Our customers run liquid chromatography and must clear particles and dissolved gas from their solvents before use.
We need a bench-top vacuum solvent filtration set with a 2000 mL receiver, for supply to these laboratories.

1. Supply is 6,000 sets a year.
2. The receiver holds 2000 mL, with at least 50 mm of air left below the point where filtrate enters.
3. The upper vessel takes 500 mL in one pour. Its volume can be read in steps of 100 mL from 200 mL up, true within 5%.
4. The set stands free under a shelf 600 mm above the bench. It must not tip at a 5° lean with 500 mL on top and the receiver empty.
5. It takes membrane discs of 47 mm, 0.15 mm thick, and also discs of 50 and 60 mm. The disc must stay flat under vacuum.
6. It withstands full vacuum, a difference of 1 bar. The pump hose has an 8 mm bore, is pushed on by hand and may hang on the set with 5 N. Normal filtering must not wet the hose.
7. It handles water, ethanol, methanol and acetonitrile. Nothing may leach into them, and operators must see the liquid levels.
8. Reusable pieces that touch the sample are autoclaved at 121 °C for 30 minutes, in a chamber of 230 mm bore and 350 mm depth.
9. Receivers in use carry an NS 45/40 ground cone on the neck (45 mm at the wide end, 40 mm long, taper 1:10), and the heads have the matching socket. Ours must interchange both ways.
10. One gloved hand frees the upper vessel with no more than 60 N, and that force bends nothing for good. In use the vessel stays seated against an upward pull of 25 N.

The designer's answer:

**What a vacuum of 1 bar does to each piece**

One bar is 0.1 N/mm². On the 45 mm joint it pulls the head down with 0.1 × π × 22.5² = 159 N. On a 35 mm support under the membrane it presses with 96 N. The receiver feels it over its whole surface, so its floor is the first place to worry about.

Solvents, heat and visibility settle the main material. Polysulfone is clear and stands 121 °C, but acetonitrile attacks it. Stainless steel hides the level. I use borosilicate glass 3.3 for everything the sample touches except the membrane and the joint's sleeve, and keep lasting tension in it below about 7 MPa.

**Separating the air from the filtrate**

The hose port could sit on the receiver. But the full receiver weighs about 3 kg and is tipped to pour, and a side arm would be in the way and easily broken. I put the port on the head and leave the flask plain.

The head then needs two passages. Filtrate runs down a central drip tube, 16 mm outside and 12 mm inside. Air rises round it into a cap 54 mm across and leaves through a barb. The tube ends 35 mm down inside the flask's neck and 72 mm below the barb's axis, so drops fall clear of both joint and hose. The barb has an 8 mm stem and an olive of about 10.2 mm, which stretches an 8 mm hose by a quarter.

**A receiver that stands up and doesn't cave in**

A sphere carries vacuum best. For 2.2 L it would be 161 mm inside, but it needs a stand. A cone puts its width on the bench, so the flask is conical, 175 mm across and 270 mm high, with a wall of about 3 mm.

A flat floor fails. Clamped at a radius of 70 mm and 6 mm thick, it sees 0.75 × 0.1 × 70² / 6² = 10 MPa. I keep the 6 mm and dome the floor up by 9 mm, which leaves a foot ring of 67 mm radius.

The joint on top wedges under vacuum. Dry, it may need up to 159 N × 21.5 mm = 3.4 N m to twist free, which can break glass in the hand. So a PTFE sleeve of 0.1 mm lies on the cone. The taper is 1:20 a side, so the sleeve lifts the head by 2 mm. If its friction is 0.1, it leaves up to 159 × 0.1 / (0.1 + 0.05) × 21.5 = 2,300 N mm, or 2.3 N m.

**Fitting 500 mL under the shelf**

The membrane seat lies 374 mm above the bench. The clamp needs a narrow neck above it, 60 mm outside and 51 mm inside. Carried straight up, that tube would need 500,000 / 2,043 = 245 mm for 500 mL and would reach 619 mm. So the funnel widens above the neck to 95 mm and is 168 mm tall. Its lines run from 200 to 600 mL, 16 mm apart, because 100 mL fills that height of the 89 mm bore.

**Keeping a 0.15 mm disc flat and tight**

The membrane lies on a sintered glass frit, 35 mm by 5 mm, set flush in the head's face. The frit spans a 30 mm opening, so it bends at about 1.2 × 0.1 × 15² / 5² = 1.1 MPa.

Both flanges are 74 mm across with flat ground faces, so discs of 47, 50 and 60 mm all fit. A recess could centre only one of them. With the lead-in at the funnel's bore, a 47 mm disc is gripped over a rim 5 mm wide, and that rim is the gasket.

**Freeing the funnel with one hand**

The funnel's own 4 N can't resist a pull of 25 N. A threaded ring could, but it needs a second hand and drags on the membrane as it turns. I choose a spring clamp with two forked levers.

The pin is 55 mm behind the funnel's axis. The torsion spring gives about 81 N mm a degree and sits wound by 33°, so the forks press with 81 × 33 / 55 = 49 N. Wire of 3 mm instead of 3.8 mm would give only 19 N at the same winding.

Squeezing turns the levers 14° and opens the forks by 55 × sin 14° = 13 mm at the funnel's axis. Then heels on the lower lever meet the upper one, which limits the spring's stress and keeps the handles apart. With the hand 105 mm from the pin, this takes 81 × 47 / 105 = 36 N.

Each prong is crowned to a 200 mm radius, so it presses on the flange's centre line and not at an edge. Both forks clear the glass they straddle by 1.5 mm a side.

**Shaping glass and sheet at 6,000 a year**

- The flask is blown in a mould, which asks for round corners. Its neck is tooled and its cone ground.
- The cap, bowl and funnel are worked from tube on a glass lathe. The head is made as two pieces because the drip tube has to pass through the cap. The bowl's stem flares out to meet the cap's dome edge to edge, leaving 6 mm round the tube at the cap's opening.
- The levers are pressed from 2.5 mm aluminium 5052, then trimmed, pierced and anodised. Their skirts curve in plan round the forks, which a press brake can't fold. The flanges are notched behind the ears so that they don't pucker or stretch at the knee.
- The spring is coiled stainless wire, and the pin is cold-headed from stainless 304.

The frit, the hydrophilic PTFE membrane, the joint's PTFE sleeve and the DIN 6799 E-clip are bought.

**Order of assembly**

The frit is fused into the bowl and the stem into the cap. The head is then annealed and its face ground level with the frit. For the clamp, the spring goes into the upper lever, the lower lever is pressed over it in a fixture, and the pin and clip follow. On the bench the order is flask, sleeve, head, membrane, funnel, clamp.

**Check against the brief**

Two tests named under the weak spots hold up the release, since each guards against an injury: the torque left in the joint, and the pull of the hose's loop. The trap bottle and the hose holder come in the box and stand off the set, so the model leaves them out. The membrane is rated at 0.45 µm; how much dissolved gas the vacuum removes isn't shown and has to be measured.

1. 6,000 a year: the processes suit it. Not costed.
2. Receiver: met. 2000 mL stands about 76 mm below the drip tube, against 50 mm asked.
3. Funnel: 500 mL is met, as the brim is at about 830 mL, with lines from 200 mL in steps of 100 mL. The 5% is to be tested, since 1 mm on the bore shifts a reading by about 2%. Lines are read at their middle.
4. Height: met, 542 mm under a shelf at 600 mm. Tipping is to be tested. I estimate the centre of mass at 280 mm, which gives about 12°.
5. Discs: all three sizes fit. Flatness and sealing are to be tested.
6. Vacuum: to be tested. I estimate 6 MPa at worst in the flask. The hanging hose bends the barb's stem at about 5 × 21 / 45 = 2.3 MPa. Drops fall 72 mm below the barb, clear of the hose, while the flask isn't overfilled; spray from boiling solvent is to be tested.
7. Solvent resistance and visibility: met by glass and PTFE. Leaching from the membrane's hydrophilic treatment is to be tested.
8. Autoclave: the largest piece, 175 by 270 mm, fits the chamber of 230 by 350 mm. Survival is to be tested.
9. NS 45/40: met on both flask and head, which taper 1:10 from 45 mm over a nominal 40 mm.
10. Opening: met with the hand 105 mm from the pin, 36 N against 60 N. At 70 mm it is 54 N, and the spring's tolerance could use up the 6 N left, so its drawing must cap the torque at 60 × 70 = 4,200 N mm. Lasting bend is to be tested, as I expect first yield at the upper lever's notches near 80 N. The 25 N pull is also to be tested: the force is 49 N as calculated, and perhaps 37 N once the coil has taken up its play on the pin.

The trap bottle answers the first of these weak spots. The sleeve and the hose holder ease the second and fourth, which stay open until their tests are passed; the others are open too:

- Nothing stops overfilling, and about 2190 mL reaches the drip tube. Another pour could draw solvent into the pump and start a fire, so a vacuum-proof 1 L trap bottle comes in the box, to go in the hose before the pump. It is enough for a brimful funnel of about 830 mL, and is emptied after any overflow.
- After full vacuum the joint may need up to 2.3 N m to twist free even with its sleeve, and that may still break glass in the hand. The sleeve's seal and the torque left are to be tested. Unless that torque proves far lower, a nut under the cap's lip has to be added to push the head off. The sleeve lies loose, so it may come away with the head, and it has to be off the cone before the flask is tipped to pour. When the head goes on another receiver, the sleeve has to be moved across, or the taper is dry again.
- The disc is centred by eye, and every millimetre off centre narrows the seal on one side. If the sealing test shows that the eye isn't enough, a centring ring has to come in the box.
- A sideways tug of roughly 4 N on the hose can tip the empty set. So a hose holder to fix to the bench comes in the box, with the instruction to leave a slack loop from there to the barb; the loop's own pull is to be tested, and near 4 N the foot has to be wider. A pull of 5 N straight down on the barb can't tip it, as the barb ends inside the foot ring.
- The clamp bears on the glass without a liner. One has to be added to the prongs, unless repeated clamping leaves the flanges unmarked.

design.py (build123d, millimetres) builds the pieces and their assembly, and ends with product, the parts list, where each made piece names the folder of its shop programs. Its other words: bodies: what moves as one, the first standing still; joins: how the copies of a body hold; joints: a tree, each at 0 in the pose drawn; after: joints that move first; loose: taken away before the rest moves; stops: copies that meet at the end of a range; springs: their two ends; order: each copy with the way it comes from, and how far; show: about six seconds of the product at work; yearly: how many are made in a year; spec: the ratings, loads, sizes and flows of such a product.

FILE: design.py
"""Glass vacuum solvent filtration apparatus, 2000 mL: flask, fritted head, funnel and spring clamp."""

from math import asin, atan2, cos, degrees, hypot, pi, radians, sin, tan

from build123d import *


# Ground joint, NS 45/40 (ISO 383), 1:10 on the diameter
JOINT_R, JOINT_L = 22.5, 40
JOINT_TIP_R = JOINT_R - JOINT_L / 20
SOCKET_L = JOINT_L + 2
SOCKET_END_R = JOINT_R - SOCKET_L / 20
JOINT_Z = 230
JOINT_SINK = 3  # room under the socket, so that a wide one still seats on the taper
GRIND_STOCK = 0.15
SLEEVE_T = 0.1  # PTFE sleeve on the cone, against wedging
HEAD_Z = JOINT_Z + 20 * SLEEVE_T  # on the taper the sleeve lifts the head

# Flask
FLASK_HEEL_R, FLASK_HEEL = 95, 20  # where the side would meet the bench, and the radius that rounds it
FLASK_THROAT_R, FLASK_THROAT_Z, FLASK_BEAD_R = 24, 218, 25
FLASK_WALL, FLASK_FLOOR, FLASK_PUNT = 3, 6, 9  # the floor is heavy and domed against vacuum
PUNT_CORNER, PUNT_R, RING_R, RING_ROUND = 29, 190, 62, 20  # the dome and the ring that it stands on
FLASK_BORE_R = 17

# Flanges, frit and membrane
FLANGE_R, FLANGE_T, FLANGE_EDGE = 37, 13.5, 2
BORE_R = 18  # open part for a 47 mm filter disc; the flat faces take 50 and 60 mm discs too
FRIT_R, FRIT_T, FRIT_EDGE, LEDGE_R = 17.5, 5, 1, 15
FRIT_PLAY = 0.25  # a side: the frit drops in, and the seat closes on it in the flame
MEMBRANE_D, MEMBRANE_T = 47, 0.15
FACE_GAP = 0.13  # the clamp squeezes the membrane's rim to this

# Filter head, from the socket's mouth: the bowl's stem is fused through the cap
HEAD_H = 142
CAP_R, LIP_R = 27, 30
CAP_WALL = 4
SEAL_R, SEAL_Z = 12, 90  # bead of the ring seal
SEAM_IN, SEAM_OUT = (14, 80), (16, 84)  # the stem's flare is fused edge to edge into the cap's dome
WAIST_R, BOWL_R, BOWL_Z = 10.5, 26, 105
DRIP_R, DRIP_WALL = 8, 2
DRIP_END = 3
BARB_Z, BARB_ROOT, BARB_TIP = 75, 15, 51
BARB_R, OLIVE_R, BARB_BORE_R = 4, 5.2, 2.25  # for hose of 8 mm bore

# Funnel, from its ground face
FUNNEL_H, FUNNEL_R, RIM_R, RIM_H = 168, 47.5, 50, 6
FUNNEL_WALL, NECK_WALL = 3, 4.5
NECK_R, NECK_H = 30, 41
MARK_LOW, MARK_STEP = 65.7, 100e3 / (pi * (FUNNEL_R - FUNNEL_WALL) ** 2)  # 200 mL, and each 100 mL more
MARK_HEIGHTS = [MARK_LOW + MARK_STEP * i for i in range(5)]
MARK_L, MARK_W, MARK_DEPTH, MARK_TURN = 20, 1.2, 0.35, 14

# Clamp levers, from the pin, with the forks toward +x
SHEET, FOLD_R, KNEE_R = 2.5, 3, 18
REACH, FORK_TIP = 55, 74
CROWN_H, CROWN_L, CROWN_R = 0.6, 29, 200  # each prong is crowned, and lies across the flange at its centre line
GRIP = FLANGE_T + FACE_GAP / 2 + CROWN_H - CROWN_R * (CROWN_H / CROWN_L) ** 2 / 2
BODY_W, JAW_R, NEST = 25, 44, SHEET + 0.5  # half widths of the upper lever; the lower nests inside it
HANDLE_L, HANDLE_W, HANDLE_DEPTH, HANDLE_END_DEPTH = 124, 13, 9, 6.5
EAR = 11.5
NOTCH_L, NOTCH_W, NOTCH_R = 13, 16.5, 4  # behind the ears the flanges are notched, so that they don't stretch or pucker round the knee
RIB_R, RIB_BLEND = 8, 2  # a rib across the inside of each knee carries the handle past the notch
OPENING = 14  # degrees, until the lower ears' heels meet the upper web; the handles stay 10 to 36 apart
SHUT = -13.5  # degrees: off the glass, the forks close until they meet
HEEL_X, HEEL_R, HEEL_PLAY = -28, 2.5, 0.1
HEEL_Z = HEEL_R + (GRIP - HEEL_PLAY - HEEL_R + (HEEL_X + HEEL_R) * sin(radians(OPENING))) / cos(radians(OPENING))
# side: above or below the pin; flare: of the jaw in plan; droop: of the handle; knee: its x; neck: the x at which it starts and
# ends narrowing; slot: half the fork's gap; notch: the x at which it starts; lip: the depth of the trimmed edge there;
# rib: its reach each way from the knee; back: the ear's rear edge
UPPER = dict(side=1, inset=0, flare=31, knee=-39.5, droop=31, tip_lean=0, neck=(-34, -58), skirt=15, slot=NECK_R + 1.5,
             notch=-32, lip=8, rib=22, back=[(-30, 3, 3)])
LOWER = dict(side=-1, inset=NEST, flare=35, knee=-33, droop=59, tip_lean=59, neck=(-13, -48), skirt=12.5, slot=BOWL_R + 1.5,
             notch=-27, lip=3, rib=17, back=[(-13, HEEL_Z, 6), (HEEL_X, HEEL_Z, HEEL_R), (HEEL_X, 2, 2), (-22, -1, 1.5), (-27, -5, 2)])

# Hinge pin
PIN_HEAD_D, PIN_HEAD_H, PIN_RIM = 12.5, 3.5, 0.8
PIN_D, PIN_L, PIN_CHAMFER, PIN_HOLE = 10, 55, 1, 10.3  # the pin is also the spring's arbor
PIN_GRIP = 2 * BODY_W + 0.6
GROOVE_D, GROOVE_W, CLIP_D, CLIP_T = 8, 1.05, 16, 1  # E-clip DIN 6799 8

# Torsion spring
WIRE, COIL_R, COIL_PITCH, COILS, PRELOAD = 3.8, 7.75, 4, 8, 33
LEG, FOOT = 20, 5  # each leg turns inward to a foot that lies flat on its lever
SPLAY = degrees(asin((GRIP - WIRE / 2) / hypot(LEG, COIL_R)) - atan2(COIL_R, LEG))
WRAP = 360 * COILS + 180 - 2 * SPLAY
COIL_L = COIL_PITCH * WRAP / 360

FACE_Z = HEAD_Z + HEAD_H
PIN_Z = FACE_Z + FACE_GAP / 2


def outline(points):
    """A flat face through (x, y) corners; (x, y, r) rounds that corner."""
    with BuildSketch() as face:
        with BuildLine():
            Polyline([p[:2] for p in points], close=True)
        make_face()
        for x, y, r in (p for p in points if len(p) == 3):
            fillet(face.vertices().sort_by_distance((x, y, 0))[0], r)
    return face.sketch


def turned(profile):
    """The solid that an (r, z) profile sweeps about Z, closed to the axis at both ends."""
    start = [(0, profile[0][1])] if profile[0][0] else []
    end = [(0, profile[-1][1])] if profile[-1][0] else []
    with BuildPart() as solid:
        with BuildSketch(Plane.XZ):
            add(outline(start + profile + end))
        revolve(axis=Axis.Z)
    return solid.part


def flask_profiles(stock=0):
    """Outside and room of the flask; stock is left on the cone for grinding."""
    top, bead = JOINT_Z + JOINT_L, JOINT_Z - JOINT_SINK
    outside = [(0, FLASK_PUNT), (PUNT_CORNER, FLASK_PUNT, PUNT_R), (RING_R, 0, RING_ROUND), (FLASK_HEEL_R, 0, FLASK_HEEL),
               (FLASK_THROAT_R, FLASK_THROAT_Z, 4), (FLASK_BEAD_R, bead - 5.5, 3), (FLASK_BEAD_R, bead - 2, 2),
               (JOINT_R + stock, bead - 0.6, 1), (JOINT_R + stock, JOINT_Z), (JOINT_TIP_R + stock, top, 1), (FLASK_BORE_R, top)]
    floor = FLASK_FLOOR + FLASK_PUNT
    room = [(0, floor), (PUNT_CORNER, floor, PUNT_R), (RING_R, FLASK_FLOOR, RING_ROUND),
            (FLASK_HEEL_R - FLASK_WALL - 2.2, FLASK_FLOOR, FLASK_HEEL - 3),
            (FLASK_THROAT_R - FLASK_WALL, FLASK_THROAT_Z - 1, 8), (FLASK_BORE_R + 2, bead, 10),
            (FLASK_BORE_R, top - 0.7, 1), (FLASK_BORE_R + 1.7, top + 1)]
    return outside, room


def make_flask():
    outside, room = flask_profiles()
    with BuildPart() as flask:
        add(turned(outside))
        add(turned(room), mode=Mode.SUBTRACT)
    return flask.part


def cap_profiles(stock=0):
    """Outside and room of the head's cap, with a lead-in at its mouth; stock is left in the socket for grinding."""
    inside = CAP_R - CAP_WALL
    outside = [(JOINT_R - stock, 0), (LIP_R, 0, 2.5), (LIP_R, 6, 2.5), (CAP_R + 1, 8, 3), (CAP_R, SOCKET_L + 4, 50),
               (CAP_R, SEAL_Z - 11, 16), SEAM_OUT]
    room = [(JOINT_R + 2, -1), (JOINT_R - 0.05 - stock, 1, 1), (SOCKET_END_R - stock, SOCKET_L), (inside, SOCKET_L + 7, 10),
            (inside, SEAL_Z - 14, 12), SEAM_IN, SEAM_OUT, (SEAM_OUT[0], SEAL_Z)]
    return outside, room


def barb_profile():
    """The hose barb, from the cap's axis outward: flared root, stem and olive."""
    return [(BARB_R + 2, BARB_ROOT), (BARB_R + 2, CAP_R - 2, 3), (BARB_R, CAP_R + 3, 6), (BARB_R, BARB_TIP - 13, 3),
            (OLIVE_R, BARB_TIP - 9, 5), (BARB_R - 0.2, BARB_TIP, 0.8), (BARB_BORE_R, BARB_TIP)]


def make_cap():
    outside, room = cap_profiles()
    barb = Plane((0, 0, BARB_Z), z_dir=(1, 0, 0))
    with BuildPart() as cap:
        add(turned(outside))
        add(barb * turned(barb_profile()))
        add(turned(room), mode=Mode.SUBTRACT)
        with BuildSketch(barb.offset(BARB_ROOT)):
            Circle(BARB_BORE_R)
        extrude(amount=BARB_TIP, mode=Mode.SUBTRACT)
    return cap.part


def bowl_profiles(stock=0):
    """Outside and room of the head's bowl with its waist, ring seal and drip tube; stock is left on the face for grinding."""
    face, under, seat, bore = HEAD_H + stock, HEAD_H - FLANGE_T, HEAD_H - FRIT_T, DRIP_R - DRIP_WALL
    outside = [(bore, DRIP_END), (DRIP_R, DRIP_END, 1), (DRIP_R, SEAL_Z - 7.3, 3), SEAM_IN, SEAM_OUT,
               (SEAL_R, SEAL_Z - 4.2, 4), (SEAL_R, SEAL_Z, 3), (WAIST_R, SEAL_Z + 2.5, 6),
               (WAIST_R, BOWL_Z, 4), (BOWL_R - 1, BOWL_Z + 7, 14), (BOWL_R, under, 1.5),
               (FLANGE_R, under, FLANGE_EDGE), (FLANGE_R, face, 1), (FRIT_R, face)]
    room = [(bore, DRIP_END - 1), (bore, BOWL_Z + 2.5, 6), (BOWL_R - 4.5, BOWL_Z + 9.5, 11), (BOWL_R - 4, under - 2, 8),
            (LEDGE_R, seat - 3, 3), (LEDGE_R, seat, 0.5), (FRIT_R + FRIT_PLAY, seat, FRIT_EDGE), (FRIT_R + FRIT_PLAY, face + 1)]
    return outside, room


def make_bowl():
    outside, room = bowl_profiles()
    with BuildPart() as bowl:
        add(turned(outside))
        add(turned(room), mode=Mode.SUBTRACT)
    return bowl.part


def funnel_profiles(stock=0):
    """Outside and room of the funnel; stock is left on the face for grinding."""
    rim, inside, throat = FUNNEL_H - RIM_H, FUNNEL_R - FUNNEL_WALL, NECK_R - NECK_WALL
    outside = [(BORE_R, -stock), (FLANGE_R, -stock, 1), (FLANGE_R, FLANGE_T, FLANGE_EDGE), (NECK_R, FLANGE_T, 1.5), (NECK_R, NECK_H, 4),
               (FUNNEL_R, NECK_H + 7, 16), (FUNNEL_R, rim - 2, 3), (RIM_R, rim, 2.5), (RIM_R, FUNNEL_H, 3), (inside + 2, FUNNEL_H)]
    room = [(BORE_R + 1.5, -1), (BORE_R, 0.5), (BORE_R, 4, 5), (throat, FLANGE_T + 4, 12), (throat, NECK_H + 2.5, 8),
            (inside, NECK_H + 9.5, 13), (inside, FUNNEL_H - 2, 3), (inside + 3, FUNNEL_H + 1)]
    return outside, room


def make_funnel():
    outside, room = funnel_profiles()
    with BuildPart() as funnel:
        add(turned(outside))
        add(turned(room), mode=Mode.SUBTRACT)
        with BuildSketch([Plane.XY.offset(z) for z in MARK_HEIGHTS]):  # graduation marks
            Rectangle(MARK_L, RIM_R, align=(Align.CENTER, Align.MAX))
            Circle(FUNNEL_R - MARK_DEPTH, mode=Mode.SUBTRACT)
        extrude(amount=MARK_W, mode=Mode.SUBTRACT)
    return funnel.part


def make_sleeve():
    """The joint's sleeve, from the cone's wide end."""
    with BuildPart() as sleeve:
        with BuildSketch(Plane.XZ):
            add(outline([(JOINT_R, 0), (JOINT_R + SLEEVE_T, 0), (JOINT_TIP_R + SLEEVE_T, JOINT_L), (JOINT_TIP_R, JOINT_L)]))
        revolve(axis=Axis.Z)
    return sleeve.part


def make_frit():
    with BuildPart() as frit:
        with BuildSketch():
            Circle(FRIT_R)
        extrude(amount=FRIT_T)
        fillet(frit.edges().sort_by(Axis.Z)[0], FRIT_EDGE)
    return frit.part


def make_membrane():
    with BuildPart() as membrane:
        with BuildSketch():
            Circle(MEMBRANE_D / 2)
        extrude(amount=MEMBRANE_T)
    return membrane.part


def on_handle(lever, along, deep=0):
    """The (x, z) that lies along a lever's handle from the knee, and deep in from its outer face."""
    a, side = radians(lever["droop"]), lever["side"]
    return (lever["knee"] - along * cos(a) + side * deep * sin(a), side * (GRIP + SHEET) - along * sin(a) - side * deep * cos(a))


def at_knee(lever, deep):
    """The (x, z) of the knee's corner, deep in from the outer face."""
    return on_handle(lever, lever["side"] * deep * tan(radians(lever["droop"] / 2)), deep)


def both_sides(half):
    """An outline's corners on +y, followed by their mirror images."""
    return half + [(p[0], -p[1], *p[2:]) for p in reversed(half)]


def lever_form(lever, deep):
    """The solid that a lever's sheet wraps: its outer face at deep = 0, its inner face at deep = SHEET."""
    side, flare = lever["side"], radians(lever["flare"])
    jaw, body = JAW_R - lever["inset"], BODY_W - lever["inset"]
    shoulder = REACH - jaw * tan(flare / 2)
    kink = shoulder - (jaw - body) / tan(flare)
    tip_x, tip_z = on_handle(lever, HANDLE_L)
    tip = Pos(tip_x, 0, tip_z) * Rot(Y=-lever["tip_lean"]) * Pos(X=HANDLE_W)
    outward = Vector(-sin(radians(lever["droop"])), 0, cos(radians(lever["droop"]))) * side
    front, (back, low) = REACH + CROWN_L, on_handle(lever, HANDLE_L + 25, deep)
    web, far = side * (GRIP + SHEET - deep), low - 10 if side > 0 else 40
    rib_x, rib_z = on_handle(lever, lever["rib"])
    rib = Pos((rib_x + lever["knee"] + lever["rib"]) / 2, 0, (rib_z + side * (GRIP + SHEET)) / 2) * Rot(Y=-lever["droop"] / 2)
    hollow = deep if side > 0 else SHEET - deep  # how far this face lies under the rib's hollow side
    with BuildPart() as form:
        with BuildSketch(Plane.XY.offset(-200)):  # plan: jaw, body, neck and handle
            add(outline(both_sides([(front + 5, jaw), (shoulder, jaw, jaw), (kink, body, 12), (lever["neck"][0], body, 9),
                                    (lever["neck"][1], HANDLE_W, 12), (back - 5, HANDLE_W)])))
            if deep:
                offset(amount=-deep)
        extrude(amount=300)
        with BuildSketch(Plane.XZ):  # side: crown, web, knee and handle
            add(outline([(front, web), (REACH, web - side * CROWN_H, CROWN_R), (REACH - CROWN_L, web, CROWN_R),
                         (*at_knee(lever, deep), KNEE_R - side * (deep - SHEET)), (back, low), (back, far), (front, far)]))
        extrude(amount=JAW_R + 5, both=True, mode=Mode.INTERSECT)
        with BuildSketch(Plane(tip)):  # spoon tip
            Rectangle(HANDLE_L, 3 * HANDLE_W, align=(Align.MAX, Align.CENTER))
            Circle(HANDLE_W - deep, mode=Mode.SUBTRACT)
        extrude(amount=HANDLE_L, both=True, mode=Mode.SUBTRACT)
        crown = form.faces().filter_by(lambda face: min(side * face.normal_at().Z, outward.dot(face.normal_at())) > 0.1)
        fillet(crown.edges().filter_by(Axis.Y, reverse=True), FOLD_R + SHEET - deep)
        with Locations(rib * Pos(Z=RIB_R + SHEET * (side < 0))):  # rib
            Cylinder(RIB_R + hollow, 3 * lever["rib"], rotation=(0, 90, 0), mode=Mode.SUBTRACT if side > 0 else Mode.ADD)
        fillet(form.edges(Select.NEW), RIB_BLEND + SHEET - hollow)
    return form.part


def make_lever(lever):
    side, slot, lip, top = lever["side"], lever["slot"], lever["lip"], GRIP + SHEET
    hem, ear = side * (top - lever["skirt"]), -side * EAR
    with BuildPart() as part:
        add(lever_form(lever, 0))
        add(lever_form(lever, SHEET), mode=Mode.SUBTRACT)
        with BuildSketch(Plane.XZ):  # trimmed edge of skirt, ear, knee and handle
            add(outline([(FORK_TIP, side * (top + 5)), (FORK_TIP, hem, 3), (22, hem, 4), (9, ear, 13), (-4, ear, 12), *lever["back"],
                         (lever["notch"], side * (top - lip), 4), (*at_knee(lever, lip), 6), (*on_handle(lever, 7, lip), 7),
                         (*on_handle(lever, 17, HANDLE_DEPTH), 12), (*on_handle(lever, HANDLE_L - 14, HANDLE_END_DEPTH), 20),
                         on_handle(lever, HANDLE_L + 5, 3), on_handle(lever, HANDLE_L + 5, -10), at_knee(lever, -10)]))
        extrude(amount=JAW_R + 5, both=True, mode=Mode.INTERSECT)
        if side > 0:
            with BuildSketch():  # the upper lever's notches go right into its web
                with Locations([(lever["notch"] - NOTCH_L / 2, y * (NOTCH_W + NOTCH_L / 2)) for y in (-1, 1)]):
                    RectangleRounded(NOTCH_L, NOTCH_L, NOTCH_R)
            extrude(amount=2 * GRIP, both=True, mode=Mode.SUBTRACT)
        with BuildSketch():  # fork, with a lead-in at its mouth
            add(outline(both_sides([(REACH, slot), (FORK_TIP - 6, slot, 8), (FORK_TIP + 2, slot + 4)])))
            with Locations((REACH, 0)):
                Circle(slot)
        extrude(amount=2 * GRIP, both=True, mode=Mode.SUBTRACT)
        with BuildSketch(Plane.XZ):
            Circle(PIN_HOLE / 2)
        extrude(amount=JAW_R, both=True, mode=Mode.SUBTRACT)
    return part.part


def make_upper_lever():
    return make_lever(UPPER)


def make_lower_lever():
    return make_lever(LOWER)


def pin_dome():
    """The crown of the pin's head, as (r, z)."""
    return TangentArc((0, PIN_HEAD_H), (PIN_HEAD_D / 2, PIN_RIM), tangent=(1, 0))


def make_pin():
    with BuildPart() as pin:
        with BuildSketch(Plane.XZ):
            with BuildLine():
                Polyline((PIN_HEAD_D / 2, PIN_RIM), (PIN_HEAD_D / 2, 0), (PIN_D / 2, 0), (PIN_D / 2, -PIN_L), (0, -PIN_L), (0, PIN_HEAD_H))
                pin_dome()
            make_face()
            with Locations((GROOVE_D / 2, -PIN_GRIP)):
                Rectangle(PIN_D, GROOVE_W, align=(Align.MIN, Align.MAX), mode=Mode.SUBTRACT)
        revolve(axis=Axis.Z)
        chamfer(pin.edges().sort_by(Axis.Z)[0], PIN_CHAMFER)
    return pin.part


def make_clip():
    with BuildPart() as clip:
        with BuildSketch():
            Circle(CLIP_D / 2)
            Circle(GROOVE_D / 2, mode=Mode.SUBTRACT)
            with Locations((CLIP_D / 2, 0)):
                Rectangle(CLIP_D, 0.88 * GROOVE_D, mode=Mode.SUBTRACT)
        extrude(amount=CLIP_T)
    return clip.part


def spring_path():
    """Foot and leg, coil, leg and foot, about Z."""
    coil = Rot(Z=SPLAY - 90) * Helix(COIL_PITCH, COIL_L, COIL_R, center=(0, 0, -COIL_L / 2))
    ankle = coil @ 0 - Vector(cos(radians(SPLAY)), sin(radians(SPLAY))) * LEG
    leg = FilletPolyline(ankle + (0, 0, COIL_R + FOOT), ankle, coil @ 0, radius=COIL_R)
    return leg, coil, Rot(X=180) * leg


def make_spring():
    first, coil, last = spring_path()
    with BuildPart() as spring:
        for run, heading in ((first, first % 0), (coil, first % 1), (last, last % 0)):
            with BuildSketch(Plane(run @ 0, z_dir=heading)):
                Circle(WIRE / 2)
            sweep(path=run, is_frenet=run is coil)
    return spring.part


PIVOT = Location((-REACH, 0, PIN_Z))
ON_PIN = PIVOT * Rot(X=90)
LEG_LOW, LEG_HIGH = [list((ON_PIN * Pos(p)).position) for p in (spring_path()[0] @ 0, spring_path()[2] @ 0)]

if __name__ == "__main__":
    assembly = Compound(children=[
        Location((0, 0, 0)) * make_flask(),  # Flask-1
        Location((0, 0, JOINT_Z)) * make_sleeve(),  # Joint sleeve-1
        Location((0, 0, HEAD_Z)) * make_cap(),  # Head cap-1
        Location((0, 0, HEAD_Z)) * make_bowl(),  # Head bowl-1
        Location((0, 0, FACE_Z - FRIT_T)) * make_frit(),  # Frit-1
        Location((0, 0, FACE_Z)) * make_membrane(),  # Membrane-1
        Location((0, 0, FACE_Z + FACE_GAP), (0, 0, MARK_TURN)) * make_funnel(),  # Funnel-1
        PIVOT * make_upper_lever(),  # Upper lever-1
        PIVOT * make_lower_lever(),  # Lower lever-1
        ON_PIN * make_spring(),  # Torsion spring-1
        ON_PIN * Pos(Z=BODY_W) * make_pin(),  # Hinge pin-1
        ON_PIN * Pos(Z=BODY_W - PIN_GRIP - CLIP_T) * make_clip(),  # E-clip-1
    ])

GLASS, ALUMINIUM, ANODISED = "borosilicate glass 3.3", "aluminium 5052-H32", "#3f2f96 anodised aluminium"
UP = [0, 0, 1]
HEAD_OFF, MEMBRANE_OFF, FUNNEL_OFF, CLAMP_OFF = 60, 30, 60, 80


def on_clamp(lever, along):
    """A place on a lever's handle, in the product."""
    x, z = on_handle(lever, along)
    return [x - REACH, 0, z + PIN_Z]


CAP_GRIP, FUNNEL_GRIP = [0, -CAP_R, HEAD_Z + 55], [0, -NECK_R, FACE_Z + 30]
TAPER_BY = [["Head cap-1", "Joint sleeve-1"]]
ACTS = [
    {"act": "ground joint", "joint": "head.slide", "from": HEAD_OFF, "to": 0, "grip": "Head cap-1", "at": CAP_GRIP, "hold": "Flask-1",
     "by": TAPER_BY, "curve": [[HEAD_OFF, -3.3], [0.5, -3.3], [0, 8]], "source": "worked"},
    {"act": "thin pick", "joint": "membrane", "from": MEMBRANE_OFF, "to": 0, "grip": "Membrane-1", "at": [MEMBRANE_D / 2 - 2, 0, FACE_Z + MEMBRANE_T],
     "hold": "Flask-1", "by": [], "curve": [[MEMBRANE_OFF, -0.001], [0, -0.001]], "source": "worked"},
    {"act": "set funnel down", "joint": "funnel", "from": FUNNEL_OFF, "to": 0, "grip": "Funnel-1", "at": FUNNEL_GRIP, "hold": "Flask-1",
     "by": [], "curve": [[FUNNEL_OFF, -4.1], [0, -4.1]], "source": "worked"},
    {"act": "spring clamp", "joint": "squeeze", "from": SHUT, "to": OPENING, "grip": "Lower lever-1", "at": on_clamp(LOWER, 75), "hold": "Upper lever-1",
     "by": ["Torsion spring-1"], "curve": [[SHUT, 15], [0, 26], [OPENING, 37]], "source": "worked"},
    {"act": "slide clamp on", "joint": "clamp", "from": CLAMP_OFF, "to": 0, "grip": "Upper lever-1", "at": on_clamp(UPPER, 70), "hold": "Funnel-1",
     "by": [["Upper lever-1", "Funnel-1"]], "curve": [[CLAMP_OFF, 0], [50, 0.5], [0, 0.5]], "source": "worked"},
    {"act": "hose on barb", "mate": "vacuum hose, 8 mm bore", "from": 0, "to": 18, "grip": "Head cap-1", "at": [BARB_TIP, 0, HEAD_Z + BARB_Z],
     "hold": "Head cap-1", "by": ["rubber hose stretched over the olive"], "curve": [[0, 0], [9, 30], [13, 24], [18, 28]],
     "source": "worked"},
    {"act": "draw clamp off", "joint": "clamp", "from": 0, "to": CLAMP_OFF, "grip": "Upper lever-1", "at": on_clamp(UPPER, 70), "hold": "Funnel-1",
     "by": [["Upper lever-1", "Funnel-1"]], "curve": [[0, 0.5], [50, 0.5], [CLAMP_OFF, 0]], "source": "worked"},
    {"act": "lift funnel", "joint": "funnel", "from": 0, "to": FUNNEL_OFF, "grip": "Funnel-1", "at": FUNNEL_GRIP, "hold": "Flask-1",
     "by": [], "curve": [[0, 4.1], [FUNNEL_OFF, 4.1]], "source": "worked"},
    {"act": "peel membrane off", "joint": "membrane", "from": 0, "to": MEMBRANE_OFF, "grip": "Membrane-1", "at": [MEMBRANE_D / 2 - 2, 0, FACE_Z + MEMBRANE_T],
     "hold": "Flask-1", "by": ["suction of the wet frit"], "curve": [[0, 0.2], [5, 0.01], [MEMBRANE_OFF, 0.01]], "source": "worked"},
    {"act": "twist head free", "joint": "head.turn", "from": 0, "to": 45, "grip": "Head cap-1", "at": CAP_GRIP, "hold": "Flask-1",
     "by": TAPER_BY, "curve": [[0, 0], [1, 2300], [5, 60], [45, 60]], "source": "worked"},  # at worst: wedged on its sleeve by full vacuum
    {"act": "ground joint", "joint": "head.slide", "from": 0, "to": HEAD_OFF, "grip": "Head cap-1", "at": CAP_GRIP, "hold": "Flask-1",
     "by": TAPER_BY, "curve": [[0, 12], [0.5, 3.3], [HEAD_OFF, 3.3]], "source": "worked"},
    {"act": "lift", "mate": "bench", "from": 0, "to": 150, "grip": "Flask-1", "at": [0, -FLASK_THROAT_R, FLASK_THROAT_Z],
     "by": ["2 L of filtrate"], "curve": [[0, 29], [150, 29]], "source": "worked"},  # the full flask alone leaves the bench
]

product = {
    "name": "Glass vacuum solvent filtration apparatus, 2000 mL",
    "yearly": 6000,
    "pieces": {
        # The ground cone, socket and faces are frosted
        "Flask": {"folder": "flask", "material": GLASS, "finish": "clear"},
        "Head cap": {"folder": "cap", "material": GLASS, "finish": "clear"},
        "Head bowl": {"folder": "bowl", "material": GLASS, "finish": "clear"},
        "Funnel": {"folder": "funnel", "material": GLASS, "finish": "clear"},
        "Joint sleeve": {"bought": "PTFE sleeve for NS 45/40 joint, 0.1 mm wall", "material": "PTFE", "finish": "white plastic", "grams": 1.2},
        "Frit": {"bought": "sintered borosilicate glass frit 35 x 5, porous, 10 um", "material": GLASS, "finish": "white", "grams": 7},
        "Membrane": {"bought": "hydrophilic PTFE filter membrane 47 mm, porous, 0.45 um", "material": "PTFE", "finish": "white plastic", "grams": 0.12},
        "Upper lever": {"folder": "upper_lever", "material": ALUMINIUM, "finish": ANODISED},
        "Lower lever": {"folder": "lower_lever", "material": ALUMINIUM, "finish": ANODISED},
        "Torsion spring": {"folder": "spring", "material": "stainless spring steel 301", "finish": "stainless steel"},
        "Hinge pin": {"folder": "pin", "material": "stainless steel 304", "finish": "stainless steel"},
        "E-clip": {"bought": "DIN6799 8", "finish": "stainless steel"},
    },
    "bodies": {
        "flask": ["Flask-1"],
        "sleeve": ["Joint sleeve-1"],
        "head": ["Head cap-1", "Head bowl-1", "Frit-1"],
        "membrane": ["Membrane-1"],
        "funnel": ["Funnel-1"],
        "clamp": ["Upper lever-1", "Hinge pin-1", "E-clip-1", "Torsion spring-1"],
        "lower lever": ["Lower lever-1"],
    },
    "joins": [
        # Both seals are really made before the head's last annealing, and rim and frit are then lapped level together
        ["Frit-1", "Head bowl-1", "weld"],  # fused on its ledge in the flame
        ["Head bowl-1", "Head cap-1", "weld"],  # ring seal
        ["E-clip-1", "Hinge pin-1", "snap"],
    ],
    "joints": [
        # The sleeve lies loose on the cone, and the head on the sleeve
        {"name": "sleeve", "type": "slide", "on": "flask", "moves": "sleeve", "at": [0, 0, JOINT_Z], "axis": UP, "range": [0, HEAD_OFF], "loose": True,
         "after": {"squeeze": OPENING, "clamp": CLAMP_OFF, "funnel": FUNNEL_OFF}},
        {"name": "head", "type": "turn-slide", "on": "sleeve", "moves": "head", "at": [0, 0, JOINT_Z], "axis": UP, "range": [0, HEAD_OFF], "loose": True,
         "after": {"squeeze": OPENING, "clamp": CLAMP_OFF, "funnel": FUNNEL_OFF}},
        {"name": "membrane", "type": "slide", "on": "head", "moves": "membrane", "at": [0, 0, FACE_Z], "axis": UP, "range": [0, MEMBRANE_OFF], "loose": True,
         "after": {"squeeze": OPENING, "clamp": CLAMP_OFF, "funnel": FUNNEL_OFF}},
        {"name": "funnel", "type": "slide", "on": "head", "moves": "funnel", "at": [0, 0, FACE_Z], "axis": UP, "range": [0, FUNNEL_OFF], "loose": True,
         "after": {"squeeze": OPENING, "clamp": CLAMP_OFF}},
        {"name": "clamp", "type": "slide", "on": "head", "moves": "clamp", "at": [-REACH, 0, PIN_Z], "axis": [-1, 0, 0], "range": [0, CLAMP_OFF], "loose": True,
         "after": {"squeeze": OPENING}},
        # On the glass the flanges stop the forks at 0, and the spring presses them with about 49 N
        {"name": "squeeze", "type": "hinge", "on": "clamp", "moves": "lower lever", "at": [-REACH, 0, PIN_Z], "axis": [0, 1, 0], "range": [SHUT, OPENING],
         "after": {"clamp": CLAMP_OFF}},
    ],
    "stops": [{"joint": "squeeze", "at": SHUT, "between": ["Lower lever-1", "Upper lever-1"]},
              {"joint": "squeeze", "at": OPENING, "between": ["Lower lever-1", "Upper lever-1"]}],
    "springs": [{"copy": "Torsion spring-1", "from": ["clamp", LEG_HIGH], "to": ["lower lever", LEG_LOW]}],
    "order": [
        {"group": "spring clamp", "steps": [
            {"put": ["Upper lever-1"]},
            {"put": ["Torsion spring-1"], "from": [0, 0, -1], "travel": 40},
            {"put": ["Lower lever-1"], "from": [0, 0, -1], "travel": 40},  # pressed on in a fixture, which winds the spring
            {"put": ["Hinge pin-1"], "from": [0, -1, 0], "travel": 70},
            {"put": ["E-clip-1"], "from": [-1, 0, 0], "travel": 15}]},
        {"group": "fritted head", "steps": [
            {"put": ["Head bowl-1"]},
            {"put": ["Frit-1"], "from": UP, "travel": 15},
            {"put": ["Head cap-1"], "from": [0, 0, -1], "travel": 100}]},
        {"put": ["Flask-1"]},
        {"put": ["Joint sleeve-1"], "from": UP, "travel": HEAD_OFF},
        {"put": ["@fritted head"], "from": UP, "travel": HEAD_OFF},
        {"put": ["Membrane-1"], "from": UP, "travel": MEMBRANE_OFF},
        {"put": ["Funnel-1"], "from": UP, "travel": FUNNEL_OFF},
        {"put": ["@spring clamp"], "from": [-1, 0, 0], "travel": CLAMP_OFF},
    ],
    "show": [
        {"move": {"squeeze": OPENING}, "seconds": 0.8},
        {"move": {"clamp": CLAMP_OFF}, "seconds": 0.8},
        {"move": {"funnel": FUNNEL_OFF}, "seconds": 0.8},
        {"move": {"membrane": MEMBRANE_OFF}, "seconds": 0.6},
        {"move": {"membrane": 0}, "seconds": 0.6},
        {"move": {"funnel": 0}, "seconds": 0.8},
        {"move": {"clamp": 0}, "seconds": 0.8},
        {"move": {"squeeze": 0}, "seconds": 0.8},
    ],
    "spec": {
        "size": [288, 175, 542],
        "grams": 1890,
        "mates": [["Flask-1", "NS 45/40 cone"], ["Head cap-1", "NS 45/40 socket"], ["Membrane-1", "filter disc 47"]],
        "wetted": ["Funnel-1", "Membrane-1", "Frit-1", "Head bowl-1", "Head cap-1", "Joint sleeve-1", "Flask-1"],
        "meets": ["water", "ethanol", "methanol", "acetonitrile", "autoclave"],
        "range_c": [4, 121],
        "loads": [{"in": "Flask-1", "bar": -1}, {"in": "Head cap-1", "bar": -1}, {"joint": "squeeze", "newtons": 60}],
        "flows": [
            {"of": "solvent", "bar": 1, "in": [0, 0, FACE_Z + FUNNEL_H - 5], "out": [0, 0, HEAD_Z + DRIP_END + 2]},
            {"of": "air", "bar": -1, "in": [0, 0, JOINT_Z - 30], "out": [BARB_TIP - 1, 0, HEAD_Z + BARB_Z], "bore": 4},
        ],
        "acts": ACTS,
    },
}
